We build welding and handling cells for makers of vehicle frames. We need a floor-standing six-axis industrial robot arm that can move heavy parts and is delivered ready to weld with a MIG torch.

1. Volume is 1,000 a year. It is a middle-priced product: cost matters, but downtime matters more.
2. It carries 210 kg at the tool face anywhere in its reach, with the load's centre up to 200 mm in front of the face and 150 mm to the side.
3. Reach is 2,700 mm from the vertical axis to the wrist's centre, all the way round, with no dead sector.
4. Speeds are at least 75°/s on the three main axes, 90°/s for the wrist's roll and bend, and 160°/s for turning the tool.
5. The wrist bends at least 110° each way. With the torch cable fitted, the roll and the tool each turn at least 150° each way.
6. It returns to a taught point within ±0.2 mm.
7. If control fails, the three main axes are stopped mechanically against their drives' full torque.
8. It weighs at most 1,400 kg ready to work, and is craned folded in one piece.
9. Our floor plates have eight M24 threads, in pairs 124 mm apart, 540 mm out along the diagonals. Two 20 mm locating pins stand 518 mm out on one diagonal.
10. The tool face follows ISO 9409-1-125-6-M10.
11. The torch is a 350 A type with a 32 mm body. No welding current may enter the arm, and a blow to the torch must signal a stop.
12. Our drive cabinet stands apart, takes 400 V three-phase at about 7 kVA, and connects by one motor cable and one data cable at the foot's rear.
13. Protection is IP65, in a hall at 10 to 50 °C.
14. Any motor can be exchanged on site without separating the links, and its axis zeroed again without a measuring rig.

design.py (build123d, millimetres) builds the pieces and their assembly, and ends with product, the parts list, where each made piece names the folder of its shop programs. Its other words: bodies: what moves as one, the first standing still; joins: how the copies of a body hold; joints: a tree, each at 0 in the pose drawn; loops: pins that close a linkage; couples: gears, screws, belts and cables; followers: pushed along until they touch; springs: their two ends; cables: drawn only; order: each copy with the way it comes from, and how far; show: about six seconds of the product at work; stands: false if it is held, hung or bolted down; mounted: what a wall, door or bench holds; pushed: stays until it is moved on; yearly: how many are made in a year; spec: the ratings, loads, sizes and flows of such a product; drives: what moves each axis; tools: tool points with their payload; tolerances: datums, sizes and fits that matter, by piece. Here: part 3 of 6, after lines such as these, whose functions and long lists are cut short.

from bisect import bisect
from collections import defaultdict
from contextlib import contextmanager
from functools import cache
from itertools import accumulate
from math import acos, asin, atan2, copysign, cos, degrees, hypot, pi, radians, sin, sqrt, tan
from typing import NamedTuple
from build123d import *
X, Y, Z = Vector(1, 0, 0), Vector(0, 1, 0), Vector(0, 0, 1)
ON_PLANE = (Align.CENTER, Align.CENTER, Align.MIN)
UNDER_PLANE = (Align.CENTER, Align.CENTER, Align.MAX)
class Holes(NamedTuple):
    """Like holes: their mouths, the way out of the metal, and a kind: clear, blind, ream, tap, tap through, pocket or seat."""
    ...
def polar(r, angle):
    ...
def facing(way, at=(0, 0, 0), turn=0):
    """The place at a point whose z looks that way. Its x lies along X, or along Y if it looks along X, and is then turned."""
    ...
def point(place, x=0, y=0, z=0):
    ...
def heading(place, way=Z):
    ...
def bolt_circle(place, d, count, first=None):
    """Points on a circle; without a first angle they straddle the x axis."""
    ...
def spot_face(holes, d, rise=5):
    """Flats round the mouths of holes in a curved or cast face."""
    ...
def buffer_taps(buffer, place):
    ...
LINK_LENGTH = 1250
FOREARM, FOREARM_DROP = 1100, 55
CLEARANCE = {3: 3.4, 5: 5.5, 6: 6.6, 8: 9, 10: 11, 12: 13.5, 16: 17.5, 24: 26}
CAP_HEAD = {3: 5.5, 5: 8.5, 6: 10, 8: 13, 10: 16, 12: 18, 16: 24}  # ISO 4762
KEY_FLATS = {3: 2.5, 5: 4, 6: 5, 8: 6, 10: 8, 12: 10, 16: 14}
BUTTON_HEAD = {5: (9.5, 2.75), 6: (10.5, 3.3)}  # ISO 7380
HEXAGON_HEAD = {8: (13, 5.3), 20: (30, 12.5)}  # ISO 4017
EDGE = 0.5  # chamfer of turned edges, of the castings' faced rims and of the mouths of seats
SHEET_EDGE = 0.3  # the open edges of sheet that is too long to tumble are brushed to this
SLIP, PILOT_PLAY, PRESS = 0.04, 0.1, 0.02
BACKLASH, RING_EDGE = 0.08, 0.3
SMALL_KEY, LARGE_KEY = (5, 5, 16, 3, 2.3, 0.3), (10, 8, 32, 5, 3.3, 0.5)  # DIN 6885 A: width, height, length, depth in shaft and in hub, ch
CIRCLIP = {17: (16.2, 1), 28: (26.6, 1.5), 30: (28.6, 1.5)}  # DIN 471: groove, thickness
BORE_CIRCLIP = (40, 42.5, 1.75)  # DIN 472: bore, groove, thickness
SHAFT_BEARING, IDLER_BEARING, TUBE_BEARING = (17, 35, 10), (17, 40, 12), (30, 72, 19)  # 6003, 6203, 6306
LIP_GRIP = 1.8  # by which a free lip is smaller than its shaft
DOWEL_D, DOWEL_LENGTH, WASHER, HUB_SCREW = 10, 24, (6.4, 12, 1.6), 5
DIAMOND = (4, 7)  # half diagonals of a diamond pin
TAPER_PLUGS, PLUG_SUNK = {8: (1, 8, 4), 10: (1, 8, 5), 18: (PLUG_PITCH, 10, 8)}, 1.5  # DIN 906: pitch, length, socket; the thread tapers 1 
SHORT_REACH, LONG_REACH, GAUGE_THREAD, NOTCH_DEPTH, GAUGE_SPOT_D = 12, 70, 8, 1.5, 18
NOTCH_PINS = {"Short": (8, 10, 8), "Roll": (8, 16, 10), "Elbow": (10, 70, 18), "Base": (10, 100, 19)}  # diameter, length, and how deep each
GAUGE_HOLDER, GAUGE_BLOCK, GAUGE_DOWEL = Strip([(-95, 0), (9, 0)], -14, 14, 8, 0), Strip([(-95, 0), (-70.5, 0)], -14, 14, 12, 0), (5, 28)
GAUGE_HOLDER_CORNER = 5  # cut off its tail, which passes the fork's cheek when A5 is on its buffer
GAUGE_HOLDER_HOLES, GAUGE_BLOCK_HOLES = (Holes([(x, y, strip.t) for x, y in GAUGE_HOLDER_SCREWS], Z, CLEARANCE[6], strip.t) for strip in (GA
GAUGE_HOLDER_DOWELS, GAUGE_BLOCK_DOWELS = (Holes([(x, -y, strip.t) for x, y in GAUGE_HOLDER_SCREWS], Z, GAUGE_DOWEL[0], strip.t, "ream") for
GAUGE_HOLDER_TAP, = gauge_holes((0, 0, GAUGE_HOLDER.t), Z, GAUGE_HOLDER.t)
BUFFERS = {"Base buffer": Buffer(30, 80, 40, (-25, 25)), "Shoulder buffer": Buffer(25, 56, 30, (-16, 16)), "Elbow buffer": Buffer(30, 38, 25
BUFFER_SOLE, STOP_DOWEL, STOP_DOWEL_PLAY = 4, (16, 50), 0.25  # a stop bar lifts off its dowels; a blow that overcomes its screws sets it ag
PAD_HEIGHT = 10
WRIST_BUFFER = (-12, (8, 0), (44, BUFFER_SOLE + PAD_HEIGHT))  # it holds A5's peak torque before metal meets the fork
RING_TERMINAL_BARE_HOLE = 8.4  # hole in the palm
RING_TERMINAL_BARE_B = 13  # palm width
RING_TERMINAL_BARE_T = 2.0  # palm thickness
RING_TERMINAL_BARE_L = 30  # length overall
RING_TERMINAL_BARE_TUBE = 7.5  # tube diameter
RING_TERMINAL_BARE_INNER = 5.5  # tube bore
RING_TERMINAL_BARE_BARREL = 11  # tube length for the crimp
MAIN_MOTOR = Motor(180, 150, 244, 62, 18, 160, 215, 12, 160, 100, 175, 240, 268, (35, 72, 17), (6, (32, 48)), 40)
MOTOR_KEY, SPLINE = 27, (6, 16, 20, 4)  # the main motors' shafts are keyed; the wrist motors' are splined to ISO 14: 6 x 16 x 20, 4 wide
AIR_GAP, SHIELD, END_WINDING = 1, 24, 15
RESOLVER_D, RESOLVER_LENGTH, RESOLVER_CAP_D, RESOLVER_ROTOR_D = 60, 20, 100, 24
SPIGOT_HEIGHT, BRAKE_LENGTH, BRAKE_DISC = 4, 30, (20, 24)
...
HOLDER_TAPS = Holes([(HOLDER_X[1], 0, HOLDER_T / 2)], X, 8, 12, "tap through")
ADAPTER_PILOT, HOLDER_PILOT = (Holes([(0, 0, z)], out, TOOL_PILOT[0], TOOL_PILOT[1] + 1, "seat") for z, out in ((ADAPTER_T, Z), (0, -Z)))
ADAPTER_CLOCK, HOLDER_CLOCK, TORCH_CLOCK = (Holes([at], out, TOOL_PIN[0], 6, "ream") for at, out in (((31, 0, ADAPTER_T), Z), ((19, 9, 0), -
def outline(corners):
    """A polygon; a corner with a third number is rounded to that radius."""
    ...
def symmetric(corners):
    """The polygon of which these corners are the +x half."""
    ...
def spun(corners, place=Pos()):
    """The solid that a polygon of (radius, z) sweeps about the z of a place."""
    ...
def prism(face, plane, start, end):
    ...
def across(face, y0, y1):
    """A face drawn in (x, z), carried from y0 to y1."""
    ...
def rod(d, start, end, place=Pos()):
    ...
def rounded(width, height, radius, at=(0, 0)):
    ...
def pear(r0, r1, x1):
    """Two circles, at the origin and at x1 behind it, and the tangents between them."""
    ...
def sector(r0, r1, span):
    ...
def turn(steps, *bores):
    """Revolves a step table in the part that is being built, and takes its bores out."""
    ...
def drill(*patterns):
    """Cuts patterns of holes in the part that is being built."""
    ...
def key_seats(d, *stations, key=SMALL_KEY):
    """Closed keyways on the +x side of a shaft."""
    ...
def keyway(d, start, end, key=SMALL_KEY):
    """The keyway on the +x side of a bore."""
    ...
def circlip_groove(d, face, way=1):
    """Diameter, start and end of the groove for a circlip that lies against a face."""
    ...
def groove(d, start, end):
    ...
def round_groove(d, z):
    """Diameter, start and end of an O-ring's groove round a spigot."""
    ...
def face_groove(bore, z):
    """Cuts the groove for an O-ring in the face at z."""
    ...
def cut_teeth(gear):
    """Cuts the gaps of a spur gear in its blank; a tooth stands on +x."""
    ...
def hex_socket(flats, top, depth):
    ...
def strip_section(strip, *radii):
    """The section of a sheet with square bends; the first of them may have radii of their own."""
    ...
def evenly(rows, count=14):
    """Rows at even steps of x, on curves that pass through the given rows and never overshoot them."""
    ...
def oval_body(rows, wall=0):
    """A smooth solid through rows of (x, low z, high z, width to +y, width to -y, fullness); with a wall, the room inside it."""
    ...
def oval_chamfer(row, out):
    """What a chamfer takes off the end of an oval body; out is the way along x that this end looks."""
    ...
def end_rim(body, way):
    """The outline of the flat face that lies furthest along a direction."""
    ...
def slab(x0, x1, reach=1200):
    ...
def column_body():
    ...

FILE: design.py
def column_rooms():
    well_floor = A1_FACE + CARRIER_WALL + SPOT_FACE
    with BuildPart() as neck:
        add(across(outline(NECK_ROOM), NECK_Y[0] + NECK_WALL, NECK_Y[1] - NECK_WALL))
        fillet([edge for side in neck.faces().filter_by(Plane.XZ) for edge in side.edges()], NECK_ROOM_EDGE)
    return [spun([(0, 300), (MOTOR_PASSAGE / 2, 300), (MOTOR_PASSAGE / 2, well_floor), (WELL_R, well_floor), (WELL_R, 990), (0, 990)]),
            spun([(0, 0), (MOTOR_PASSAGE / 2, 0), (MOTOR_PASSAGE / 2, SHOULDER_CUP[0][1]), *SHOULDER_CUP[1:]], SHOULDER_AXIS),
            spun(DRUM_GROOVE) - spun(A1_GAUGE_BOSS, Pos(A1_GAUGE_AT)),
            neck.part,
            rod(NECK_PASSAGE_D, 0, NECK_Y[1], facing(Y, (NECK_PASSAGE[0], 0, NECK_PASSAGE[1]))),
            Rot(0, 0, SLOT_ANGLE) * prism(rounded(160, SLOT_WIDTH, 25, (SLOT_R + 80, 0)), Plane.XY, PLATE_UNDER - 10, DRUM_TOP - 20)]


COLUMN_HOLES = [A1_PILOT, A1_SPOT, A1_HOLES, A2_PILOT, A2_SPOTS, A2_HOLES, SHOULDER_STOP_TAPS, SHOULDER_STOP_DOWELS, PIVOT_BORE, PIVOT_TAPS, ACCESSORY_TAPS, COLUMN_EARTH,
                COLUMN_TOOLING, WEB_TOOLING, NECK_TOOLING, FAR_NECK_TOOLING, PLATE_TAPS, PLATE_CLAMP_TAPS, DRUM_CLAMP_TAP, *SLOT_TAPS, A1_GAUGE_SPOT, *A1_GAUGE, A2_NOTCH]


def make_rotating_column():
    with BuildPart() as column:
        add(column_body())
        for room in column_rooms():
            add(room, mode=Mode.SUBTRACT)
        split(bisect_by=Plane((0, GATE_FLAT_Y, 0), z_dir=Y), keep=Keep.BOTTOM)
        drill(*COLUMN_HOLES)
    return column.part


def beam_section(x, inner, half, wall):
    """The link arm's section: broad on the inner side, with flanks that close in to the ridge. It is parted at z = 0."""
    ridge = RIDGE_Y + RIDGE_R - sqrt(RIDGE_R**2 - (x - RIDGE_X) ** 2) + 1.2 * wall
    inner, half, nose = inner - wall, half - wall, 16 - wall / 2
    side = [(inner, 0), *((inner + (ridge - inner) * deep, half * wide) for deep, wide in BEAM_FLANK), (ridge, RIDGE_HALF - wall / 2), (ridge - nose, 0)]
    lean = tan(radians(2))
    return Wire([Edge.make_spline([Vector(x, y, way * z) for y, z in side], [Vector(0, -lean, way) * 0.45 * half, Vector(0, -lean, -way) * RIDGE_HALF],
                                  parameters=list(range(len(side))), scale=False) for way in (1, -1)])


def beam(wall=0):
    return Solid.make_loft([beam_section(*row, wall) for row in evenly(BEAM)])

@cache
def link_body():
    root_x, root_z, root_r = LUG_ROOT
    lug = Pos(0, CRANK_R) * Rot(0, 0, degrees(atan2(CRANK_R - root_z, -root_x))) * pear(LUG_R, root_r, -hypot(root_x, CRANK_R - root_z))
    with BuildPart() as body:
        add(beam())
        add(rod(2 * RIDGE_R, -300, 300, RIDGE_AXIS * Rot(0, 0, 180)), mode=Mode.INTERSECT)
        extrude([outline(LOWER_SCARF), outline(UPPER_SCARF)], 300, both=True, mode=Mode.SUBTRACT)
        add(rod(2 * HEEL_R, -400, 0, facing(Y, (HEEL_X - HEEL_R, 0, 0), 180)), mode=Mode.SUBTRACT)
        add(spun(HUB, facing(Y, turn=180)))
        add(spun(HEAD, ELBOW_AXIS))
        add(across(outline(EYE_SLOT), LUG_Y[1], CRANK_BOSS_Y[0]), mode=Mode.SUBTRACT)
        add(across(lug, *LUG_Y))
        add(rod(2 * LUG_R - 12, *CRANK_BOSS_Y, facing(Y, (0, 0, CRANK_R))))
        revolve([Rot(0, angle - HUB_LUG_SPAN / 2, 0) * outline(HUB_LUG) for angle in HUB_LUGS], Axis.Y, HUB_LUG_SPAN)
        revolve(Rot(0, A2_GAUGE_ANGLE - GAUGE_EAR_SPAN / 2, 0) * outline(GAUGE_EAR), Axis.Y, GAUGE_EAR_SPAN)
        add(HEAD_EAR * across(pear(GAUGE_BOSS_D / 2, GAUGE_BOSS_D, -GAUGE_BOSS_D), *HEAD_EAR_Y))
        add([rod(EYE_PAD_D, -EYE_PAD, 0, pad) for pad in CRANK_PADS])
        revolve(Pos(LINK_LENGTH, 0) * Rot(0, 180 - ELBOW_LUG_SPAN / 2, 0) * outline(ELBOW_LUG), Axis(ELBOW_AXIS.position, Y), ELBOW_LUG_SPAN)
        add([spun([(0, 60), (NUB_D / 2 + 14, 60), (NUB_D / 2, top, 5), (0, top)], Pos(x, NUB_Y)) for x, top in NUBS])
        add([spun(FRONT_NUB, facing(-Z, (x, y, 0))) for x, y in FRONT_NUBS])
        add([spun(HUB_NUB, Rot(0, angle, 0) * facing(X, (0, HUB_NUB_Y, 0))) for angle in HUB_NUBS])
        add(spun([(0, 0), (HUB_PLUG_RECESS_D / 2, 0), (HUB_PLUG_RECESS_D / 2 + 10, 25), (0, 25)], facing(HUB_PLUG_WAY, HUB_PLUG_SEAT)), mode=Mode.SUBTRACT)
    return body.part


@cache
def link_rooms():
    with BuildPart() as room:
        add(beam(BEAM_WALL))
        add(slab(*BEAM_ROOM_X) + [prism(outline(corners), Plane.XY, -300, END_ROOM_TOP) for corners in END_ROOMS], mode=Mode.INTERSECT)
        add(rod(2 * (HEEL_R + BEAM_WALL), -400, 0, facing(Y, (HEEL_X - HEEL_R, 0, 0), 180)), mode=Mode.SUBTRACT)
        add(rod(2 * HUB_WALL_R, HUB_FACE_Y, 0, facing(Y, turn=180)), mode=Mode.SUBTRACT)
        add(rod(EARTH_BOSS_D, -30, 0, facing(LINK_EARTH.out, LINK_EARTH.at[0], 90)), mode=Mode.SUBTRACT)
        add([across(rounded(end - start, width, 24, ((start + end) / 2, 0)), RIDGE_Y - 15, RIDGE_Y + 125) for start, end, width in WINDOWS])
        add(across(outline(LOWER_MOUTH), RIDGE_Y - 15, RIDGE_Y + 125))
    return [room.part, rod(HUB_CUP_D, -HUB_CUP, 10, A2_SEAT), spun(HEAD_CUP, ELBOW_AXIS), rod(HEAD_RELIEF_D, A3_FACE - HEAD_RELIEF, HEAD_Y[1] + 10, ELBOW_AXIS)]


LINK_HOLES = [HUB_BORE, HUB_TAPS, HEAD_PILOT, HEAD_SPOTS, HEAD_HOLES, LUG_BORE, LUG_TAPS, HUB_PLUG, LINK_EARTH, LINK_CLAMP_TAPS, SCARF_TAPS, *LINK_TOOLING, *RIDGE_TAPS,
              A2_GAUGE_SPOT, *A2_GAUGE, A3_GAUGE_SPOT, *A3_GAUGE]


def make_link_arm():
    with BuildPart() as link:
        add(link_body())
        add(link_rooms(), mode=Mode.SUBTRACT)
        drill(*LINK_HOLES)
    return link.part


@cache
def arm_body():
    with BuildPart() as body:
        add(oval_body(ARM))
        add(spun(ARM_BARREL, facing(Y)))
        add(spun(MOTOR_BOSS, facing(Y)))
        extrude(ELBOW_STOP_PLACE * sector(140, STOP_LEDGE_R, ELBOW_STOP.span), STOP_LEDGE_DEPTH, dir=Y)
        extrude(Pos(ARM_PAD) * rounded(*ARM_PAD_SIZE, 12), 60, dir=-Z)
        add([spun(FEEDER_BOSS, facing(Y, at)) for at in FEEDER_TAPS.at])
        add(spun([(0, -HAND_HOLE.depth), (HAND_BOSS_D / 2 + 3, -HAND_HOLE.depth), (HAND_BOSS_D / 2, 0), (0, 0)], facing(Y, HAND_HOLE.at[0])))
    return body.part


@cache
def arm_room():
    with BuildPart() as room:
        add(oval_body(ARM, ARM_WALL))
        add(slab(ARM_REAR + ARM_END_WALL, ARM_FRONT - ARM_FRONT_WALL), mode=Mode.INTERSECT)
        add(rod(2 * STOP_LEDGE_R, ARM_SEAT_Y, ARM_FLOOR_Y, facing(Y)), mode=Mode.SUBTRACT)
        add(rod(2 * MOTOR_BOSS[1][0], MOTOR_WALL_Y, ELBOW_MOTOR_Y, facing(Y)), mode=Mode.SUBTRACT)
        add(prism(outline(FEEDING_RIB), Plane.YZ, *FEEDING_RIB_X), mode=Mode.SUBTRACT)
        add(prism(rounded(*SHAFT_WINDOW, (0, -FOREARM_DROP)), Plane.YZ, ARM_FRONT - ARM_FRONT_WALL - 5, ARM_FRONT + 15))
        add([rod(MOTOR_WINDOW_D, -15, ARM_END_WALL + 5, seat) for seat in WRIST_MOTOR_SEATS.values()])
    return room.part


ARM_HOLES = [ARM_BORE, ARM_TAPS, ELBOW_STOP_TAPS, ELBOW_MOTOR_BORE, ELBOW_MOTOR_TAPS, ELBOW_SHAFT_HOLE, ELBOW_SEAL_SEAT, WRIST_MOTOR_BORES, WRIST_MOTOR_TAPS,
             ELBOW_STOP_DOWELS, A3_NOTCH, ARM_FRONT_SPOTS, ARM_FRONT_HOLES, KEY_HOLES, ARM_DOWELS, ARM_PAD_TAPS, ARM_EARTH, spot_face(ARM_PLUG, 24), ARM_PLUG, HAND_HOLE, FEEDER_TAPS,
             *ARM_TOOLING_SINKS, ARM_TOOLING, MOTOR_SIDE_TOOLING, REAR_TOOLING, FRONT_TOOLING]


def make_arm_housing():
    with BuildPart() as arm:
        add(arm_body())
        chamfer([edge for way in (Y, -Y) for edge in end_rim(arm.part, way).edges()], EDGE)
        add([oval_chamfer(ARM[0], -1), oval_chamfer(ARM[-1], 1)], mode=Mode.SUBTRACT)
        add(arm_room(), mode=Mode.SUBTRACT)
        drill(*ARM_HOLES)
    return arm.part


HOUSING_ALL_HOLES = [HOUSING_PILOT, HOUSING_SINKS, HOUSING_HOLES, HOUSING_TAPS, HOUSING_DOWELS, HOUSING_BORES, HOUSING_REAR_SEATS, HOUSING_FRONT_SEATS,
                     HOUSING_SEAL_SEATS, spot_face(HOUSING_PLUG, 24, 2), HOUSING_PLUG, A4_HOLDER_FLAT, A4_HOLDER_TAPS, A4_HOLDER_DOWELS]


def make_wrist_input_housing():
    with BuildPart() as housing:
        with BuildSketch(Plane.YZ.offset(HOUSING_REAR)):
            Circle(ARM_R)
        extrude(amount=HOUSING_FRONT - HOUSING_REAR)
        chamfer(housing.edges().filter_by(GeomType.CIRCLE), EDGE)
        with BuildSketch(Plane.YZ.offset(GEAR_ROOM_FLOOR)):
            SlotOverall(*GEAR_ROOM[::-1], rotation=90)
        extrude(amount=HOUSING_FRONT - GEAR_ROOM_FLOOR, mode=Mode.SUBTRACT)
        drill(*HOUSING_ALL_HOLES)
    return housing.part


@cache
def fork_body():
    with BuildPart() as body:
        add(oval_body(FORK))
        for side, apex in CHEEKS.items():
            loft([cheek_place(side, 0, y) * pear(CHEEK_R[0] + swell, CHEEK_R[1] + swell, apex) for y, swell in ((40, 3), (CHEEK_RIM, 0))], ruled=True)
        extrude(cheek_place(1, A5_GAUGE_R, CHEEK_GAP) * pear(CHEEK_EAR_R, 2 * CHEEK_EAR_R, -2 * CHEEK_EAR_R), CHEEK_EAR_Y[1] - CHEEK_GAP, taper=2)
    return body.part


@cache
def fork_throat():
    """The room that the swing housing sweeps between the cheeks, less the bearing pads, and the seats of its buffers."""
    reach = 260
    with BuildSketch() as sweep_section:
        with BuildLine():
            ThreePointArc((0, -SCOOP_R), (-SCOOP_R, 0), (0, SCOOP_R))
            Polyline((0, SCOOP_R), (reach, SCOOP_R), (reach, -SCOOP_R), (0, -SCOOP_R))
        make_face()
    with BuildPart() as throat:
        for way in SCOOP_WAYS:
            extrude(Plane((0, 0, 0), x_dir=way, z_dir=way.cross(Y)) * sweep_section.sketch, reach, both=True)
        add(rod(2 * THROAT_R, -CHEEK_GAP, CHEEK_GAP, facing(Y)))
        add([rod(CHEEK_PAD_D, CHEEK_SEAT, CHEEK_FLOOR, cheek_place(side)) for side in CHEEKS], mode=Mode.SUBTRACT)
        add([rod(WRIST_BUFFER[2][0] + 6, 0, 2 * PAD_HEIGHT, facing(tap.out, tap.at[0])) for tap in PAD_TAPS])
    return throat.part


@cache
def fork_room():
    """The oil room round the mitre gears, less the bosses for their cartridges."""
    with BuildPart() as room:
        add(oval_body(FORK, FORK_WALL))
        add(across(outline(FORK_ROOM), -FORK_ROOM_HALF, FORK_ROOM_HALF), mode=Mode.INTERSECT)
        add([rod(FORK_BOSS_D, MITRE_BACK, CHEEK_FLOOR, cheek_place(side, apex)) for side, apex in CHEEKS.items()], mode=Mode.SUBTRACT)
        add([rod(PAD_BOSS[0], -PAD_BOSS[1], 0, facing(tap.out, tap.at[0])) for tap in PAD_TAPS], mode=Mode.SUBTRACT)
    return room.part


FORK_HOLES = [FORK_PILOT, FORK_TAPS, FORK_TUNNEL, FORK_BEARING_SEAT, BEND_SHAFT_HOLE, *cheek_holes(1), *cheek_holes(-1), *PAD_TAPS, *FILLERS, A4_NOTCH, A5_GAUGE_SPOT, *A5_GAUGE]


def make_wrist_fork():
    with BuildPart() as fork:
        add(fork_body())
        add([fork_throat(), fork_room()], mode=Mode.SUBTRACT)
        add(oval_chamfer(FORK[0], -1), mode=Mode.SUBTRACT)
        for side, apex in CHEEKS.items():
            extrude(cheek_place(side, 0, CHEEK_FLOOR) * pear(*POCKET_R, apex), CHEEK_RIM - CHEEK_FLOOR, dir=Y * side, mode=Mode.SUBTRACT)
            with BuildSketch(Plane(cheek_place(side, 0, CHEEK_RIM))):
                add(pear(*(r + COVER_GROOVE / 2 for r in COVER_RING_R), apex))
                add(pear(*(r - COVER_GROOVE / 2 for r in COVER_RING_R), apex), mode=Mode.SUBTRACT)
            extrude(amount=-COVER_GROOVE_DEPTH, mode=Mode.SUBTRACT)
        drill(*FORK_HOLES)
    return fork.part


@cache
def swing_body():
    with BuildPart() as body:
        add(spun(SWING_BARREL, facing(Y, turn=180)))
        add(spun(SWING_NOSE, facing(X)))
        add(prism(outline([(70, -NOSE_PAD[2] / 2), (SWING_HALF, -NOSE_PAD[2] / 2), (SWING_HALF, NOSE_PAD[2] / 2), (70, NOSE_PAD[2] / 2)]), Plane.YZ, *NOSE_PAD[:2]))
    return body.part


SWING_HOLES = [SWING_REDUCER_SEAT, SWING_TAPS, SWING_BEARING_SEAT, NOSE_TAPS, NOSE_POCKET, NOSE_BORE, NOSE_CARTRIDGE_TAPS, A5_NOTCH, A6_HOLDER_TAPS, A6_HOLDER_DOWELS,
               *sum(BARREL_PORTS + NOSE_PORTS, [])]


def make_swing_housing():
    with BuildPart() as swing:
        add(swing_body())
        chamfer([edge for way in (Y, -Y) for edge in end_rim(swing.part, way).edges()], EDGE)
        add(spun(NOSE_CHAMFER, A6_SEAT), mode=Mode.SUBTRACT)
        add(rod(WRIST_PILOT_D - PILOT_PLAY, 0, WRIST_PILOT - EDGE, A6_SEAT))
        add(rod(SWING_TUNNEL_D, -SWING_HALF, SWING_HALF, facing(Y)), mode=Mode.SUBTRACT)
        drill(*SWING_HOLES)
    return swing.part


def cover_holes(apex):
    """The seats of the screws' heads, and the screws' holes."""
    mouths = [Vector(x, y, COVER_HEIGHT) for x, y in cover_screws(apex)]
    return Holes(mouths, Z, COVER_SPOT_D, COVER_HEIGHT - COVER_SCREW_SEAT, "pocket"), Holes(mouths, Z, CLEARANCE[6], COVER_HEIGHT)


def cover_scallops(apex):
    """They sink the screws' heads in a cover's edge, and are cast with draft."""
    scallop = spun([(0, SCALLOP_FLOOR), (SCALLOP_D / 2, SCALLOP_FLOOR, 2), (SCALLOP_D / 2 + 0.7, COVER_HEIGHT + 1), (0, COVER_HEIGHT + 1)])
    return [Plane((x, y), x_dir=(x - min(max(x, apex), 0), y), z_dir=Z).location * Pos(SCALLOP_OFFSET, 0) * scallop for x, y in cover_screws(apex)]


def cover_body(apex):
    with BuildPart() as body:
        loft([Pos(0, 0, z) * pear(CHEEK_R[0] - inset, CHEEK_R[1] - inset, apex) for z, inset in COVER_CROWN])
    return body.part


def cover_room(apex):
    with BuildPart() as room:
        loft([Pos(0, 0, z) * pear(POCKET_R[0] - inset, POCKET_R[1] - inset, apex) for z, inset in ((-COVER_DEPTH, -2), (COVER_DEPTH, 2))], ruled=True)
        add([spun([(0, 0), (COVER_BOSS_R + 3, 0), (COVER_BOSS_R, -COVER_PORTS.depth), (0, -COVER_PORTS.depth)], Pos(at)) for at in COVER_PORTS.at], mode=Mode.SUBTRACT)
    return room.part


def cheek_cover(apex):
    with BuildPart() as cover:
        add(cover_body(apex))
        loft([Pos(0, 0, z) * pear(*(r + z - EDGE for r in CHEEK_R), apex) for z in (-1, COVER_HEIGHT + 1)], ruled=True, mode=Mode.INTERSECT)  # the rim's chamfer
        add([cover_room(apex), *cover_scallops(apex)], mode=Mode.SUBTRACT)
        drill(*cover_holes(apex), COVER_PORTS)
    return cover.part


def make_long_wrist_cover():
    return cheek_cover(BEND_APEX)


def make_short_wrist_cover():
    return cheek_cover(FLANGE_APEX)


# ---- Formed covers
def guard_form(inset, beyond=0):
    """The guard's cone and its dormer over the cable inlet, set in by a wall; the forming tool runs beyond the trimmed edges."""
    less, half, top = inset * hypot(1, GUARD_SLOPE), DORMER_WIDTH / 2 - inset, DORMER_TOP - inset
    lean = (top - FOOT_HEIGHT) * tan(radians(DORMER_DRAFT))
    with BuildPart() as form:
        revolve(Plane.XZ * outline([(0, FOOT_HEIGHT), (GUARD_FOOT_R - less, FOOT_HEIGHT), (GUARD_TOP_R - less - beyond * GUARD_SLOPE, GUARD_TOP + beyond), (0, GUARD_TOP + beyond)]), Axis.Z)
        arch = outline([(-half, FOOT_HEIGHT), (half, FOOT_HEIGHT), (half - lean, top, DORMER_R - inset), (lean - half, top, DORMER_R - inset)])
        add(prism(arch, Plane.YZ, DORMER_X - beyond, 0))
        fillet([edge for edge in form.edges() if edge.geom_type != GeomType.LINE and FOOT_HEIGHT + 1 < (edge @ 0.5).Z < DORMER_TOP + 1 and (edge @ 0.5).X > DORMER_X + 1], GUARD_CORNER + inset)
    return form.part


def guard_holes(side):
    """The holes in the rim of one half, and those for its two straps."""
    ends = [strap * Pos(-STRAP_R, 0) * Rot(0, 0, way * side * STRAP_SCREW_ANGLE) for strap, way in zip(STRAP_PLACES, (1, -1))]
    return [GUARD_HOLES._replace(at=[at for at in GUARD_HOLES.at if at.Y * side > 0]),
            *(Holes([point(end, STRAP_R + STRAP_T + GUARD_T)], heading(end, X), CLEARANCE[6], GUARD_T + EDGE) for end in ends)]


def guard_half(side):
    with BuildPart() as guard:
        add(guard_form(0))
        with BuildSketch(Plane.XY.offset(FOOT_HEIGHT)) as rim:
            Circle(GUARD_RIM_R)
            Rectangle(-DORMER_X, DORMER_WIDTH, align=(Align.MAX, Align.CENTER))
            fillet(rim.vertices().filter_by_position(Axis.X, DORMER_X + 1, 0), GUARD_CORNER)
        extrude(amount=GUARD_T)
        add(guard_form(GUARD_T, 10), mode=Mode.SUBTRACT)
        split(bisect_by=Plane((0, side * GUARD_SEAM, 0), z_dir=Y * side), keep=Keep.TOP)
        drill(*guard_holes(side))
    return guard.part


def make_left_guard():
    return guard_half(1)


def make_right_guard():
    return guard_half(-1)


def hood_block(shape, inset):
    """Half of the counterbalance's hood as a solid, with a sloping roof and drafted ends."""
    side, crest, eaves = shape
    way, draft = copysign(1, side), radians(HOOD_DRAFT)
    roof = Vector(crest - abs(side), way * (eaves - HOOD_TOP)).normalized()
    walls = [((0, side, 0), Y * way), ((eaves, side, 0), roof),
             ((HOOD_TOP, 0, 0), Vector(-cos(draft), way * sin(draft))), ((HOOD_BOTTOM, 0, 0), Vector(cos(draft), way * sin(draft))),
             ((0, 0, HOOD_Z[0]), Vector(0, way * sin(draft), -cos(draft))), ((0, 0, HOOD_Z[1]), Vector(0, way * sin(draft), cos(draft)))]
    with BuildPart() as form:
        with Locations((0, way * (200 - HOOD_EDGE), 200)):
            Box(600, 400, 600)
        for at, out in walls:
            split(bisect_by=Plane(Vector(at) - out * inset, z_dir=out), keep=Keep.BOTTOM)
        fillet([edge for edge in form.edges() if way * edge.center().Y > 1 - HOOD_EDGE], HOOD_EDGE - inset)
    return form.part


def hood_form(shape, inset, beyond=0):
    """The block with its bead, and a neck at each end."""
    way = copysign(1, shape[0])
    sections = [hood_block(shape, inset - height).solid().split(Plane.XY.offset(HOOD_BEAD_Z + z)).faces().sort_by(Axis.Z)[0] for z, height in HOOD_BEAD]
    with BuildPart() as form:
        add(hood_block(shape, inset))
        loft(sections, ruled=True)
        add(rod(2 * (HOOD_NECK_R - inset), HOOD_Z[0] - HOOD_NECK - beyond, HOOD_Z[1] + HOOD_NECK + beyond, Rot(0, 0, -90 * way)))
        split(bisect_by=Plane((0, way * (HOOD_SEAM - beyond), 0), z_dir=Y * way), keep=Keep.TOP)
    return form.part

def hood_holes(shape):
    return Holes([(0, shape[0], z) for z in POST_Z], Y * copysign(1, shape[0]), HOOD_HOLE_D, HOOD_T)


def hood(shape, *windows):
    with BuildPart() as shell:
        add(hood_form(shape, 0))
        add(hood_form(shape, HOOD_T, 0.5), mode=Mode.SUBTRACT)
        drill(hood_holes(shape), *windows)
    return shell.part


def make_outer_hood():
    return hood(OUTER_HOOD, GAUGE_WINDOW)


def make_inner_hood():
    return hood(INNER_HOOD)


# ---- Sheet and bar pieces
def cut_edges(blank, t):
    """The edges at which a blank's narrow cut faces meet its two skins."""
    cuts = [face for face in blank.faces() if any(abs(edge.length - t) < 0.001 for edge in face.edges())]
    return [edge for face in cuts for edge in face.edges() if abs(edge.length - t) > 0.001]


def bent(strip, *holes, brushed=False):
    with BuildPart() as sheet:
        extrude(Plane.XZ.offset(-strip.y0) * strip_section(strip), strip.y1 - strip.y0, dir=Y)
        if brushed:
            chamfer(cut_edges(sheet.part, strip.t), SHEET_EDGE)
        drill(*holes)
    return sheet.part


TRAY_ALL_HOLES = [TRAY_HOLES, TRAY_BOND, TRAY_STANDOFFS, TRAY_LID_SEATS, TRAY_GLANDS, TRAY_SUPPLY, TRAY_MOTOR, TRAY_DATA, TRAY_EARTH]
ARM_BRACKET_ALL_HOLES = [ARM_BRACKET_HOLES, THICK_CLAMP_TAPS, THIN_CLAMP_TAP, ARM_BOX_TAPS]


def make_connector_tray():
    return bent(TRAY, *TRAY_ALL_HOLES, brushed=True)


def make_connector_lid():
    return bent(LID, LID_HOLES, LID_EARTH, brushed=True)


@cache
def make_rim_bracket():
    return bent(RIM_BRACKET, RIM_BRACKET_HOLES, RIM_BRACKET_TAP)


@cache
def make_gauge_holder():
    with BuildPart() as holder:
        add(bent(GAUGE_HOLDER, GAUGE_HOLDER_HOLES, GAUGE_HOLDER_DOWELS, GAUGE_HOLDER_TAP))
        chamfer(holder.edges().filter_by(Axis.Z).group_by(Axis.X)[0], GAUGE_HOLDER_CORNER)
    return holder.part


def make_gauge_block():
    return bent(GAUGE_BLOCK, GAUGE_BLOCK_HOLES, GAUGE_BLOCK_DOWELS)


def make_link_bracket():
    return bent(LINK_BRACKET, LINK_BRACKET_HOLES, EXIT_CLAMP_TAPS)


def make_arm_bracket():
    with BuildPart() as bracket:
        extrude(Pos(0, 0, ARM_PAD[2]) * outline(ARM_BRACKET), ARM_BRACKET_T, dir=Z)
        revolve(bracket.faces().sort_by(Axis.Y)[0], Axis(WING_HINGE.position, X), WING_ANGLE)
        extrude(WING_PLACE * outline(WING), ARM_BRACKET_T, dir=heading(WING_PLACE))
        chamfer(cut_edges(bracket.part, ARM_BRACKET_T), SHEET_EDGE)
        drill(*ARM_BRACKET_ALL_HOLES)
    return bracket.part


def make_cable_bridge():
    with BuildPart() as bridge:
        add(BRIDGE_END * across(strip_section(BRIDGE_LEG, BRIDGE_BEND_R), *BRIDGE_R))
        with Locations(BRIDGE_END * Pos(0, BRIDGE_R[0])):
            Box(BRIDGE_LEG.path[-1][0], *BRIDGE_NOTCH, align=Align.MIN, mode=Mode.SUBTRACT)  # it clears the pedestal's skirt
        mirror(about=Plane.XZ)
        extrude(Pos(0, 0, BRIDGE_HEIGHT) * sector(*BRIDGE_R, BRIDGE_SPAN), BRIDGE_T, dir=-Z)
        drill(BRIDGE_HOLES)
    return bridge.part


def rolled_holes(r, t, angles, heights, d=CLEARANCE[6], kind="clear"):
    return [Holes([point(Pos(-r, 0), *polar(r + t, a), z) for z in heights], Vector(*polar(1, a)), d, t + EDGE, kind) for a in angles]


def rolled(r, t, span, z0, z1, holes, brushed=False):
    """A sheet rolled about z, with the middle of its hollow side on the origin."""
    with BuildPart() as sheet:
        extrude(Pos(-r, 0, z0) * sector(r, r + t, span), z1 - z0, dir=Z)
        if brushed:
            chamfer(cut_edges(sheet.part, t), SHEET_EDGE)
        drill(*holes)
    return sheet.part


SLOT_COVER = (PLATE_R, SLOT_COVER_T, SLOT_COVER_SPAN, 0, SLOT_COVER_HEIGHT, rolled_holes(PLATE_R, SLOT_COVER_T, SLOT_SCREW_ANGLES, [SLOT_SCREW_Z]))
LINK_COVER = (RIDGE_R, COVER_T, COVER_SPAN, -COVER_WIDTH / 2, COVER_WIDTH / 2, rolled_holes(RIDGE_R, COVER_T, COVER_SCREW_ANGLES, COVER_SCREW_Z))
GUARD_STRAP = (STRAP_R, STRAP_T, STRAP_SPAN, -STRAP_WIDTH / 2, STRAP_WIDTH / 2, rolled_holes(STRAP_R, STRAP_T, (-STRAP_SCREW_ANGLE, STRAP_SCREW_ANGLE), [0], 5, "tap through"))


@cache
def make_guard_strap():
    return rolled(*GUARD_STRAP)


def make_slot_cover():
    return rolled(*SLOT_COVER, brushed=True)


def make_link_cover():
    return rolled(*LINK_COVER, brushed=True)


def make_trailing_stop():
    with BuildPart() as lever:
        with BuildSketch():
            Circle(STOP_EYE_R)
            SlotCenterPoint((0, STOP_LENGTH / 2), (0, STOP_LENGTH), 2 * STOP_HALF)
        extrude(amount=STOP_THICKNESS)
        drill(STOP_EYE)
    return lever.part


def segment_holes(segment):
    """The screw holes and dowel holes of a stop bar, and the buffer's threads in each of its ends; the elbow's reference pin passes freely through its bar."""
    top = Pos(0, 0, segment.width)
    return [Holes(segment.points(top, segment.screws), Z, CLEARANCE[10], segment.width), Holes(segment.points(Pos(), segment.dowels), -Z, STOP_DOWEL[0] + STOP_DOWEL_PLAY, STOP_DOWEL[1] / 2 + 2, "blind"),
            *(buffer_taps(BUFFERS[segment.buffer], end) for end in segment.ends())] + [Holes(segment.points(top, [0]), Z, 14, segment.width)] * (segment is ELBOW_STOP)


def stop_bar(segment):
    with BuildPart() as bar:
        extrude(sector(segment.r - segment.t / 2, segment.r + segment.t / 2, segment.span), segment.width, dir=Z)
        drill(*segment_holes(segment))
    return bar.part


def make_shoulder_stop():
    return stop_bar(SHOULDER_STOP)


def make_elbow_stop():
    return stop_bar(ELBOW_STOP)


# ---- Gears and shafts
def turned(steps, *bores, grooves=(), rings=(), holes=()):
    with BuildPart() as piece:
        turn(steps, *bores)
        for sizes in grooves:
            groove(*sizes)
        for bore, z in rings:
            face_groove(bore, z)
        drill(*holes)
    return piece.part


def motor_pinion(steps, gear):
    with BuildPart() as pinion:
        turn(steps, PINION_SOCKET)
        add(rod(*PINION_RELIEF), mode=Mode.SUBTRACT)
        keyway(PINION_SOCKET[1][0], PINION_SOCKET[0], PINION_RELIEF[1], LARGE_KEY)
        cut_teeth(gear)
        drill(PINION_TAP)
    return pinion.part


@cache
def make_input_pinion():
    return motor_pinion(INPUT_PINION, INPUT_GEAR)


def make_elbow_pinion():
    return motor_pinion(ELBOW_PINION, ELBOW_GEAR)


def keyed_gear(steps, bore, gear):
    start, end = steps[0], steps[-1][1]
    with BuildPart() as wheel:
        turn(steps, (start, (bore, end)))
        keyway(bore, start, end)
        cut_teeth(gear)
    return wheel.part


def wheel_blank(gear, hub=HUB_D):
    return 0, (hub, gear.start), (gear.tip, gear.end)


@cache
def make_wrist_pinion():
    return keyed_gear(WRIST_PINION, SHAFT_D, WRIST_GEAR)


def make_tube_wheel():
    return keyed_gear(wheel_blank(TUBE_GEAR, MITRE_HUB_D), TUBE_SEAT_D, TUBE_GEAR)


@cache
def make_cheek_pinion():
    return keyed_gear(wheel_blank(CHEEK_PINION), SHAFT_D, CHEEK_PINION)


@cache
def make_cheek_wheel():
    return keyed_gear(wheel_blank(CHEEK_WHEEL), SHAFT_D, CHEEK_WHEEL)


@cache
def make_idler_gear():
    with BuildPart() as idler:
        turn(IDLER_BLANK, IDLER_BORE)
        add(rod(*IDLER_GROOVE), mode=Mode.SUBTRACT)
        cut_teeth(IDLER)
    return idler.part


class Shaft(NamedTuple):
    """A step table, the diameter and stations of its keys, its circlip grooves, and its bores."""

    steps: tuple
    key_d: float
    keys: tuple
    grooves: tuple = ()
    bores: tuple = ()


WHEEL_GROOVE = circlip_groove(SHAFT_D, GEAR_END)
SHAFTS = {
    "Straight drive shaft": Shaft(STRAIGHT_SHAFT, SHAFT_D, (DRIVE_SHAFT_KEY, STRAIGHT_SPAN - DRIVE_SHAFT_KEY)),
    "Slanted drive shaft": Shaft(SLANTED_SHAFT, SHAFT_D, (DRIVE_SHAFT_KEY, SLANTED_SPAN - DRIVE_SHAFT_KEY)),
    "Pinion shaft": Shaft(PINION_SHAFT, SHAFT_D, (SLEEVE_KEY_X, PINION_X), (circlip_groove(SHAFT_D, PINION_X + WRIST_PINION[-1][1]),)),
    "Bend tube": Shaft(BEND_TUBE, TUBE_SEAT_D, TUBE_KEYS, (circlip_groove(TUBE_SEAT_D, TUBE_WHEEL_X - TUBE_GEAR.end, -1), circlip_groove(TUBE_BEARING[0], A4_FACE, -1)), (BEND_TUBE_BORE,)),
    "Inner shaft": Shaft(INNER_SHAFT, SHAFT_D, INNER_KEYS, (circlip_groove(SHAFT_D, FLANGE_APEX - MITRE_BACK, -1), circlip_groove(SHAFT_D, GEAR_ROOM_FLOOR))),
    "Bevel shaft": Shaft(BEVEL_SHAFT, SHAFT_D, (MITRE_KEY, GEAR_KEY), (WHEEL_GROOVE,)),
    "Flange shaft": Shaft(FLANGE_SHAFT, SHAFT_D, (MITRE_KEY, FLANGE_SHAFT_KEY), (circlip_groove(SHAFT_D, GEAR_SEAT),)),
    "Bend shaft": Shaft(BEND_SHAFT, SHAFT_D, (BEND_SHAFT_KEY, GEAR_KEY), (WHEEL_GROOVE, circlip_groove(SHAFT_D, BEND_SHAFT_CLIP, -1))),
}


@cache
def keyed_shaft(name):
    sizes = SHAFTS[name]
    with BuildPart() as shaft:
        turn(sizes.steps, *sizes.bores)
        for clip in sizes.grooves:
            groove(*clip)
        key_seats(sizes.key_d, *sizes.keys)
    return shaft.part


def make_straight_drive_shaft():
    return keyed_shaft("Straight drive shaft")


def make_slanted_drive_shaft():
    return keyed_shaft("Slanted drive shaft")


def make_pinion_shaft():
    return keyed_shaft("Pinion shaft")


def make_bend_tube():
    return keyed_shaft("Bend tube")


def make_inner_shaft():
    return keyed_shaft("Inner shaft")


def make_bevel_shaft():
    return keyed_shaft("Bevel shaft")


def make_flange_shaft():
    return keyed_shaft("Flange shaft")


def make_bend_shaft():
    return keyed_shaft("Bend shaft")


@cache
def make_shaft_cartridge():
    return turned(CARTRIDGE, CARTRIDGE_BORE, grooves=[round_groove(CARTRIDGE_D, CARTRIDGE_RING_Z)], holes=[CARTRIDGE_HOLES])


@cache
def make_cartridge_shim():
    with BuildPart() as shim:
        with BuildSketch():
            Circle(CARTRIDGE[2][0] / 2)
            Circle(SHIM_BORE / 2, mode=Mode.SUBTRACT)
            with Locations([(at.X, at.Y) for at in CARTRIDGE_HOLES.at]):
                Circle(CARTRIDGE_HOLES.d / 2, mode=Mode.SUBTRACT)
        extrude(amount=SHIM_T)
    return shim.part


@cache
def make_shaft_guide():
    return turned(SHAFT_GUIDE, SHAFT_GUIDE_BORE)


@cache
def make_idler_pin():
    return turned(IDLER_PIN, IDLER_PIN_BORE, grooves=[WHEEL_GROOVE])


# ---- Flange and tool
FLANGE_ALL_HOLES = [FLANGE_SINKS, FLANGE_HOLES, FLANGE_TAPS, FLANGE_PIN, FLANGE_DOWELS, A6_NOTCH]
ADAPTER_ALL_HOLES = [ADAPTER_SINKS, ADAPTER_HOLES, ADAPTER_PIN, ADAPTER_TAPS, ADAPTER_PILOT, ADAPTER_CLOCK]


def make_tool_flange():
    return turned(FLANGE, *FLANGE_RECESSES, holes=FLANGE_ALL_HOLES)


def make_tool_adapter():
    return turned(ADAPTER, holes=ADAPTER_ALL_HOLES)


def make_torch_holder():
    with BuildPart() as holder:
        with BuildSketch(), Locations((sum(HOLDER_X) / 2, 0)):
            RectangleRounded(HOLDER_X[1] - HOLDER_X[0], HOLDER_WIDTH, HOLDER_CORNER)
        extrude(amount=HOLDER_T)
        drill(HOLDER_BORE, HOLDER_HOLES, HOLDER_TAPS, HOLDER_PILOT, HOLDER_CLOCK, TORCH_CLOCK)
    return holder.part


# ---- Counterbalance
def make_cylinder_barrel():
    return turned(BARREL, BARREL_BORE, grooves=BARREL_GROOVES)


def cap_forging():
    """Eye, blade and cup, with draft from y = 0; the stock is turned off the cup."""
    lean, reach = tan(radians(FORGING_DRAFT)), CAP_R + EYE_BLEND
    rear, mouth, front = END_CAP[0] - CAP_R * lean, END_CAP[-1][1] + MOUTH_STOCK, END_CAP[-1][1] + EYE_BLEND
    with BuildPart() as forging:
        with BuildSketch(Plane(CAP_EYE)) as plan:
            Circle(EYE_R + 1)
            Rectangle(front, CAP_BLADE, align=(Align.MIN, Align.CENTER))
            with Locations((rear, 0)):
                Rectangle(front - rear, 2 * reach, align=(Align.MIN, Align.CENTER))
            fillet(plan.vertices().filter_by_position(Axis.Y, -EYE_R, EYE_R).filter_by_position(Axis.X, 1, front), EYE_BLEND)
        extrude(amount=reach, both=True, taper=FORGING_DRAFT)
        side = [(EYE_WIDTH / 2, -reach), (EYE_WIDTH / 2, rear + lean * EYE_WIDTH / 2, CAP_ROOT_R), (reach, rear + lean * reach), (reach, mouth - reach * tan(radians(MOUTH_DRAFT)))]
        extrude(Plane.YZ * outline([*side, (0, mouth), *((-y, *rest) for y, *rest in side[::-1])]), reach, both=True, mode=Mode.INTERSECT)
        Cylinder(CAP_R + FORGING_STOCK, 4 * front, mode=Mode.INTERSECT)
    return forging.part


def make_cylinder_cap():
    with BuildPart() as cap:
        add(cap_forging())
        add(turned((-CAP_R, (4 * CAP_R, CAP_R), END_CAP[1]), END_CAP_BORE), mode=Mode.INTERSECT)
        add(rod(*CAP_RELIEF), mode=Mode.SUBTRACT)
        drill(CAP_EYE_BORE, CAP_VENT, *CAP_POSTS)
    return cap.part


def make_cylinder_head():
    with BuildPart() as head:
        turn(CYLINDER_HEAD, CYLINDER_HEAD_BORE)
        add([rod(*CYLINDER_HEAD_RELIEF), rod(*ROD_SEAL_GROOVE)], mode=Mode.SUBTRACT)
        drill(*HEAD_FLATS, *HEAD_PORTS, *HEAD_POSTS)
    return head.part


def make_piston():
    return turned(PISTON, PISTON_BORE, grooves=PISTON_GROOVES, holes=[PISTON_LOCK])


def make_piston_rod():
    return turned(ROD, grooves=[*ROD_GROOVES, ROD_RING_GROOVE])


def make_accumulator_saddle():
    with BuildPart() as saddle:
        with BuildSketch():
            Rectangle(*SADDLE)
            Circle(SADDLE_BORE / 2, mode=Mode.SUBTRACT)
            with GridLocations(2 * ACCUMULATOR_OFFSET, 0, 2, 1):
                Circle(ACCUMULATOR_D / 2, mode=Mode.SUBTRACT)
        extrude(amount=SADDLE_T)
    return saddle.part


def make_cylinder_eye():
    with BuildPart() as eye:
        with BuildSketch() as shape:
            Circle(EYE_R)
            Rectangle(EYE_TAIL, EYE_TAIL_WIDTH, align=(Align.MIN, Align.CENTER))
            fillet(shape.vertices().filter_by_position(Axis.X, 1, EYE_R), EYE_BLEND)
        extrude(amount=EYE_WIDTH / 2, both=True)
        drill(EYE_BORE, EYE_TAP, EYE_LOCK)
    return eye.part


def make_rear_pin():
    return turned(REAR_PIN, holes=[PIN_HOLES])


def make_front_pin():
    return turned(FRONT_PIN, holes=[PIN_HOLES])


@cache
def spacer(length):
    return turned((0, (SPACER_D, length)), (0, (SPACER_BORE, length)))


def make_long_spacer():
    return spacer(LONG_SPACER)


def make_short_spacer():
    return spacer(SHORT_SPACER)


def make_resolver_board():
    with BuildPart() as board:
        with BuildSketch():
            Rectangle(BOARD_LENGTH, BOARD_WIDTH)
        extrude(amount=BOARD_T)
        drill(BOARD_HOLES)
    return board.part


# ---- Standard parts
def hexagon(flats, start, end):
    """Adds a hexagonal prism to the part that is being built."""
    with BuildSketch(Plane.XY.offset(start)) as section:
        RegularPolygon(flats / 2, 6, major_radius=False)
    extrude(section.sketch, end - start)


@cache
def make_cap_screw(d, length):
    with BuildPart() as screw:
        turn((-length, (d, 0), (CAP_HEAD[d], d)))
        hex_socket(KEY_FLATS[d], d, 0.55 * d)
    return screw.part


@cache
def make_button_screw(d, length):
    head, height = BUTTON_HEAD[d]
    with BuildPart() as screw:
        add(spun([(0, -length), (d / 2, -length), (d / 2, 0), (head / 2, 0), (head / 2, height, height - EDGE), (0, height)]))
        hex_socket(d - 2, height, height - 1)
    return screw.part


@cache
def make_hexagon_bolt(d, length):
    with BuildPart() as bolt:
        Cylinder(d / 2, length, align=UNDER_PLANE)
        hexagon(HEXAGON_HEAD[d][0], 0, HEXAGON_HEAD[d][1])
    return bolt.part

@cache
def make_eye_bolt():
    ring, wire, height = EYE_BOLT_RING
    with BuildPart() as bolt:
        revolve(Plane.XZ * outline(EYE_BOLT), Axis.Z)
        with Locations(facing(Y, Z * height)):
            Torus(ring, wire)
    return bolt.part


@cache
def make_set_screw(d, length):
    with BuildPart() as screw:
        turn((-length, (d, 0)))
        hex_socket(d / 2, 0, d / 2)
    return screw.part


@cache
def make_nut(d, flats, height):
    with BuildPart() as nut:
        hexagon(flats, 0, height)
        Hole(d / 2)
    return nut.part


@cache
def make_ring(bore, outside, width):
    with BuildPart() as ring:
        Cylinder(outside / 2, width, align=ON_PLANE)
        Hole(bore / 2)
    return ring.part


@cache
def make_stud(steps, socket=0):
    """Plugs, buffers, dowels and the like."""
    with BuildPart() as stud:
        turn(steps)
        if socket:
            hex_socket(socket, steps[-1][1], 5)
    return stud.part


@cache
def make_buffer(buffer):
    holes = Holes([(0, y, BUFFER_SOLE) for y in buffer.screws], Z, CLEARANCE[6], BUFFER_SOLE)
    with BuildPart() as block:
        extrude(rounded(buffer.width, buffer.length, 3), buffer.height)
        chamfer(block.edges().group_by(Axis.Z)[-1], 1)
        drill(holes, spot_face(holes, 11, buffer.height - BUFFER_SOLE))
    return block.part


@cache
def make_reference_pin(size):
    d, length, _ = NOTCH_PINS[size]
    with BuildPart() as pin:
        turn((0, (d + PRESS, length)))
        add(across(outline([(0, length - NOTCH_DEPTH), (2 * NOTCH_DEPTH, length + NOTCH_DEPTH), (-2 * NOTCH_DEPTH, length + NOTCH_DEPTH)]), -d, d), mode=Mode.SUBTRACT)
    return pin.part


def make_taper_plug(d):
    _, length, socket = TAPER_PLUGS[d]
    return make_stud((-length, (d, 0)), socket)


@cache
def make_diamond_pin():
    """Round in its seat; its free half is relieved along x."""
    across_relief, across_lands = DIAMOND
    with BuildPart() as pin:
        turn((0, (DOWEL_D + PRESS, DOWEL_LENGTH / 2), (DOWEL_D - SLIP, DOWEL_LENGTH)))
        with BuildSketch(Plane.XY.offset(DOWEL_LENGTH / 2)):
            Circle(DOWEL_D)
            add(outline([(across_relief, 0), (0, across_lands), (-across_relief, 0), (0, -across_lands)]), mode=Mode.SUBTRACT)
        extrude(amount=DOWEL_LENGTH / 2, mode=Mode.SUBTRACT)
    return pin.part


def make_key(sizes):
    width, height, length, *_, edge = sizes
    with BuildPart() as key:
        with BuildSketch():
            SlotOverall(length, width + PRESS)
        extrude(amount=height)
        chamfer([rim for face in key.faces().filter_by(Plane.XY) for rim in face.edges()], edge)
    return key.part


@cache
def make_circlip(d):
    groove_d, thickness = CIRCLIP[d]
    with BuildPart() as clip:
        with BuildSketch():
            with Locations((0, EDGE)):
                Circle(groove_d / 2 + d / 9)
            Circle(groove_d / 2, mode=Mode.SUBTRACT)
            Rectangle(d / 5, d, align=(Align.CENTER, Align.MAX), mode=Mode.SUBTRACT)
        extrude(amount=thickness)
    return clip.part


@cache
def make_bore_circlip():
    d, groove_d, thickness = BORE_CIRCLIP
    with BuildPart() as clip:
        with BuildSketch():
            Circle(groove_d / 2)
            with Locations((0, -EDGE)):
                Circle(groove_d / 2 - d / 12, mode=Mode.SUBTRACT)
            Rectangle(d / 5, d, align=(Align.CENTER, Align.MAX), mode=Mode.SUBTRACT)
        extrude(amount=thickness)
    return clip.part


def raceway(sizes, gap=0):
    """The line between a bearing's inner ring and its balls or rollers, which are drawn as part of the outer ring"""
    bore, outside, width = sizes
    land, floor = (bore / 2 + share * (outside - bore) + gap for share in (0.15, 0.08))
    return [(land, 0.3 * width + gap), (floor, 0.3 * width + gap), (floor, 0.7 * width - gap), (land, 0.7 * width - gap)]


@cache
def make_inner_ring(sizes):
    race, (bore, _, width) = raceway(sizes), sizes
    with BuildPart() as ring:
        add(spun([(bore / 2, RING_EDGE), (bore / 2 + RING_EDGE, 0), (race[0][0], 0), *race, (race[0][0], width), (bore / 2 + RING_EDGE, width), (bore / 2, width - RING_EDGE)]))
    return ring.part


@cache
def make_outer_ring(sizes):
    race, (bore, outside, width) = raceway(sizes, UNIT_PLAY), sizes
    lip = outside / 2 - 0.15 * (outside - bore)
    side = [(outside / 2, RING_EDGE), (outside / 2 - RING_EDGE, 0), (lip, 0), (lip, EDGE), (race[0][0], EDGE)]
    with BuildPart() as ring:
        add(spun(side + race + [(r, width - z) for r, z in side[::-1]]))
    return ring.part


@cache
def make_o_ring(bore, cord):
    with BuildPart() as ring:
        Torus((bore + cord) / 2, cord / 2)
    return ring.part


def make_cover_ring(apex):
    """An O-ring as it lies in the groove of a cheek."""
    path = pear(*COVER_RING_R, apex).outer_wire()
    with BuildPart() as ring:
        with BuildSketch(Plane(path @ 0, z_dir=path % 0)):
            Circle(COVER_CORD / 2)
        sweep(path=path)
    return ring.part


def make_lid_seal():
    """A foam strip that runs across both lips of the tray and round its two open sides."""
    (width, t), (rear, front) = LID_FOAM, LID_SEAL_X
    with BuildPart() as seal:
        add(prism(symmetric([(LID_HALF, LID_FOOT), (LID_HALF, LID_TOP, LID.r)]), Plane.YZ, rear, front))
        add(prism(symmetric([(LID_HALF - t, LID_FOOT), (LID_HALF - t, LID_TOP - t)]), Plane.YZ, rear, front), mode=Mode.SUBTRACT)
        add(prism(symmetric([(LID_HALF, LID_FOOT + width), (LID_HALF, LID_TOP)]), Plane.YZ, rear + width, front - width), mode=Mode.SUBTRACT)
    return seal.part


@cache
def make_ring_terminal_bare_lug():
    end = RING_TERMINAL_BARE_L - RING_TERMINAL_BARE_B / 2
    with BuildPart() as lug:
        with BuildSketch():
            Circle(RING_TERMINAL_BARE_B / 2)
            with Locations((RING_TERMINAL_BARE_B / 4, 0)):
                Rectangle(RING_TERMINAL_BARE_B / 2 + 0.2, RING_TERMINAL_BARE_B)
            Circle(RING_TERMINAL_BARE_HOLE / 2, mode=Mode.SUBTRACT)
        extrude(amount=RING_TERMINAL_BARE_T)
        with BuildSketch(Plane.YZ.offset(RING_TERMINAL_BARE_B / 2)):  # the flat palm opens into the tube
            with Locations((0, RING_TERMINAL_BARE_T / 2)):
                RectangleRounded(RING_TERMINAL_BARE_B, RING_TERMINAL_BARE_T, 0.2 * RING_TERMINAL_BARE_T)
        with BuildSketch(Plane.YZ.offset(end - RING_TERMINAL_BARE_BARREL)):
            with Locations((0, RING_TERMINAL_BARE_TUBE / 2)):
                RectangleRounded(RING_TERMINAL_BARE_TUBE, RING_TERMINAL_BARE_TUBE, RING_TERMINAL_BARE_TUBE / 2 - 0.02)  # as good as round
        loft()
        with BuildSketch(Plane.YZ.offset(end - RING_TERMINAL_BARE_BARREL)):
            with Locations((0, RING_TERMINAL_BARE_TUBE / 2)):
                Circle(RING_TERMINAL_BARE_TUBE / 2)
        extrude(amount=RING_TERMINAL_BARE_BARREL)
        with BuildSketch(Plane.YZ.offset(end)):
            with Locations((0, RING_TERMINAL_BARE_TUBE / 2)):
                Circle(RING_TERMINAL_BARE_INNER / 2)
        extrude(amount=-RING_TERMINAL_BARE_BARREL, mode=Mode.SUBTRACT)
        with Locations((end - RING_TERMINAL_BARE_BARREL + 1.3, 0, RING_TERMINAL_BARE_TUBE)):
            Cylinder(0.8, RING_TERMINAL_BARE_TUBE, mode=Mode.SUBTRACT)  # to see that the wire is home
    return lug.part


@cache
def make_lip_seal(bore, outside, width):
    lip, back = (bore - LIP_GRIP) / 2, outside / 2
    with BuildPart() as seal:
        add(spun([(back, 0), (back, width), (lip + 1.5, width), (lip, 2), (lip, 1), (lip + 2, 1), (lip + 2.5, width - 2), (back - 1.5, width - 2), (back - 1.5, 0)]))
    return seal.part


# ---- Servo motors: z = 0 is the flange's face, the shaft looks to +z and the sockets to +x
def motor_section(motor, square, notched=True):
    with BuildSketch() as section:
        Rectangle(square, square)
        Circle(motor.corner / 2, mode=Mode.INTERSECT)
        if notched:
            with PolarLocations(sqrt(2) * (motor.notch + motor.square / 2), 4, 45, rotate=False):
                RectangleRounded(motor.square, motor.square, motor.screw, mode=Mode.SUBTRACT)
    return section.sketch


def motor_holes(motor):
    return Holes(bolt_circle(Pos(0, 0, -motor.flange), motor.circle, 4), -Z, CLEARANCE[motor.screw], motor.flange)


def motor_sockets(motor):
    """The power socket and the resolver socket."""
    return [facing(X, (motor.shield / 2, y, -(motor.housing + motor.cover) / 2)) for y in (SOCKET_SPREAD, -SOCKET_SPREAD)]


@cache
def make_motor_housing(motor):
    bore, outside, width = motor.bearing
    nose_back = SPIGOT_HEIGHT - MOTOR_SEAL_SEAT.depth - MOTOR_SEAL_BACKING if motor is MAIN_MOTOR else 0
    with BuildPart() as housing:
        extrude(motor_section(motor, motor.square, False), -motor.flange)
        extrude(motor_section(motor, motor.square), -motor.housing)
        Cylinder((motor.spigot - SLIP) / 2, SPIGOT_HEIGHT, align=ON_PLANE)
        add([rod(motor.stator, -motor.housing, -SHIELD), rod(outside, -SHIELD, width - SHIELD), rod(bore + 1, nose_back, SPIGOT_HEIGHT), rod(outside - 8, width - SHIELD, nose_back)], mode=Mode.SUBTRACT)
        drill(motor_holes(motor))
        if motor is MAIN_MOTOR:
            drill(MOTOR_SEAL_SEAT)
    return housing.part


@cache
def make_motor_stator(motor):
    back, front = 2 - motor.housing, -2 - SHIELD
    return turned((back, (motor.stator - 12, back + END_WINDING), (motor.stator, front - END_WINDING), (motor.stator - 12, front)), (back, (motor.rotor + 2 * AIR_GAP, front)))


@cache
def make_motor_rotor(motor):
    journal, brake = motor.bearing[0], -motor.housing - SHIELD
    shoulder, (d, end) = motor.shaft
    with BuildPart() as rotor:
        turn((-motor.cover - RESOLVER_LENGTH, (RESOLVER_ROTOR_D, -motor.cover), (journal, brake - BRAKE_DISC[1]), (motor.rotor, brake - BRAKE_DISC[0]),
              (journal, -motor.housing), (journal + 7, 2 + END_WINDING - motor.housing), (motor.rotor, -2 - END_WINDING - SHIELD), (journal + 7, -SHIELD),
              (journal, shoulder), (d, end)))
        if motor is MAIN_MOTOR:
            key_seats(d, MOTOR_KEY, key=LARGE_KEY)
        else:
            add(rod(d + 2, shoulder + 1, end) - prism(spline(), Plane.XY, shoulder, end), mode=Mode.SUBTRACT)
    return rotor.part


@cache
def make_motor_brake(motor):
    face, bore = -motor.housing - SHIELD, motor.bearing[0] + 4
    return turned((face - BRAKE_LENGTH, (motor.shield - 16, face)),
                  (face - BRAKE_LENGTH, (bore, face - BRAKE_DISC[1] - 0.3), (motor.rotor + 4, face - BRAKE_DISC[0] + 0.3), (bore, face)))


@cache
def make_motor_resolver(motor):
    return turned((-motor.cover - RESOLVER_LENGTH, (RESOLVER_D, -motor.cover)), (-motor.cover - RESOLVER_LENGTH, (RESOLVER_ROTOR_D + AIR_GAP, -motor.cover)))


@cache
def make_motor_end_shield(motor):
    _, outside, width = motor.bearing
    with BuildPart() as shield:
        extrude(Pos(0, 0, -motor.housing) * motor_section(motor, motor.shield), motor.housing - motor.cover)
        add(spun([(0, -motor.cover), (RESOLVER_CAP_D / 2, -motor.cover), (RESOLVER_CAP_D / 2 - 2, -motor.cap, 6), (0, -motor.cap)]))
        add([rod(d, 0, SOCKET_HEIGHT, socket) for d, socket in zip((motor.power_socket, SOCKET_D), motor_sockets(motor))])
        add([rod(outside, -motor.housing - width, -motor.housing), rod(outside - 8, -motor.housing - SHIELD, -motor.housing - width),
             rod(motor.shield - 10, 4 - motor.cover, -motor.housing - SHIELD), rod(RESOLVER_D, 4 - motor.cap, 4 - motor.cover)], mode=Mode.SUBTRACT)
    return shield.part


@cache
def make_motor_plug(steps=PLUG, socket=SOCKET_D):
    return turned(steps, (steps[0], (socket, SOCKET_HEIGHT)))


# ---- Cycloidal reducers; their discs and pins are not drawn
def main_races(unit):
    """Where the carrier's waist, with a main bearing at each end, starts and ends."""
    return unit.wheel.end + RACE_STEP, unit.body - RACE_STEP


def case_holes(unit):
    return Holes(bolt_circle(Pos(0, 0, unit.flange), unit.case_circle, unit.case_screws), Z, CLEARANCE[12], unit.flange)


def carrier_taps(unit):
    face = Pos(0, 0, unit.face)
    taps = [Holes(bolt_circle(face, unit.carrier_circle, unit.carrier_screws), Z, 16, 23)]
    return taps + [Holes(bolt_circle(face, MAIN_MOTOR.circle, 4), Z, MAIN_MOTOR.screw, 20), CARRIER_FILLER] * (unit == MAIN_REDUCER)


def crank_places(unit):
    return [Pos(p) for p in bolt_circle(Pos(), 2 * (unit.wheel.radius + INPUT_GEAR.radius), CRANKS, 0)]


@cache
def make_reducer_case(unit):
    (back, front), bore = main_races(unit), unit.carrier_d + 1
    return turned((-unit.back, (unit.spigot - 10, -10), (unit.spigot - PILOT_PLAY, 0), (unit.flange_d, unit.flange), (unit.body_d, unit.body)),
                  (-unit.back, (2 * (unit.wheel.radius + INPUT_GEAR.radius) + unit.wheel.tip + 2, unit.wheel.end + 2), (bore, back + RACE_STEP),
                   (bore - RACE_STEP, front - RACE_STEP), (bore, unit.body - UNIT_SEAL), (unit.carrier_d + 2 * UNIT_SEAL, unit.body)),
                  rings=[(unit.spigot + CASE_RING_STEP, 0)], holes=[case_holes(unit)])


@cache
def make_reducer_carrier(unit):
    (back, front), start = main_races(unit), unit.wheel.end + 4
    with BuildPart() as carrier:
        turn((start, (unit.carrier_d, back - UNIT_PLAY), (unit.carrier_d - 2 * (RACE_STEP + UNIT_PLAY), front + UNIT_PLAY), (unit.carrier_d - PILOT_PLAY, unit.face)),
             (start, (CENTRE_BORE, unit.face - MOTOR_RECESS), (MAIN_MOTOR.spigot, unit.face)) if unit == MAIN_REDUCER else (start, (CENTRE_BORE, 0)))
        add([rod(CRANK_D + 2 * UNIT_PLAY, start, unit.body - 2, place) for place in crank_places(unit)], mode=Mode.SUBTRACT)
        add([rod(CAM_D + 2, back - UNIT_PLAY, front + UNIT_PLAY, place) for place in crank_places(unit)], mode=Mode.SUBTRACT)
        drill(*carrier_taps(unit))
        if unit == MAIN_REDUCER:
            face_groove(MOTOR_RING, unit.face)
            drill(Holes(CARRIER_FILLER.at, Z, FILLER_WAY, unit.face - start))
    return carrier.part


@cache
def make_reducer_crank(unit):
    back, front = main_races(unit)
    with BuildPart() as crank:
        turn((unit.wheel.start, (unit.wheel.tip, unit.wheel.end), (CRANK_D, back), (CAM_D, front), (CRANK_D, unit.body - 3)))
        cut_teeth(unit.wheel)
    return crank.part


def make_reducer_bearing(unit):
    return make_ring(unit.carrier_d - 2 * RACE_STEP, unit.carrier_d + 1, RACE_STEP)


def make_reducer_seal(unit):
    return make_lip_seal(unit.carrier_d, unit.carrier_d + 2 * UNIT_SEAL, UNIT_SEAL)


def make_roll_reducer_case():
    bore = ROLL_CARRIER_D + 1
    return turned(ROLL_CASE, (ROLL_CASE[0], (bore, UNIT_RACE[0]), (ROLL_CARRIER_D - RACE_STEP, UNIT_RACE[1]), (bore, ROLL_CASE[-1][1])),
                  grooves=[round_groove(ROLL_PILOT_D, -ROLL_PILOT / 2)], holes=[ROLL_CASE_TAPS, ROLL_FILLER])


def hollow_carrier(d, sleeve, face, rings, holes):
    """The carrier of a single-stage unit, with its waist in the case's race and the sleeve's cam inside it."""
    back, front = UNIT_RACE[0] - UNIT_PLAY, UNIT_RACE[1] + UNIT_PLAY
    return turned((UNIT_BACK, (d, back), (d - RACE_STEP - 2 * UNIT_PLAY, front), (d - PILOT_PLAY, face)),
                  (UNIT_BACK, (sleeve + 2 * UNIT_PLAY, back), (sleeve + RACE_STEP + 2, front), (sleeve + 2 * UNIT_PLAY, face)),
                  rings=[(bore, face) for bore in rings], holes=holes)


def make_roll_reducer_carrier():
    return hollow_carrier(ROLL_CARRIER_D, ROLL_SLEEVE_D, A4_FACE - HOUSING_FRONT, [ROLL_CARRIER_RING], [ROLL_CARRIER_HOLES])
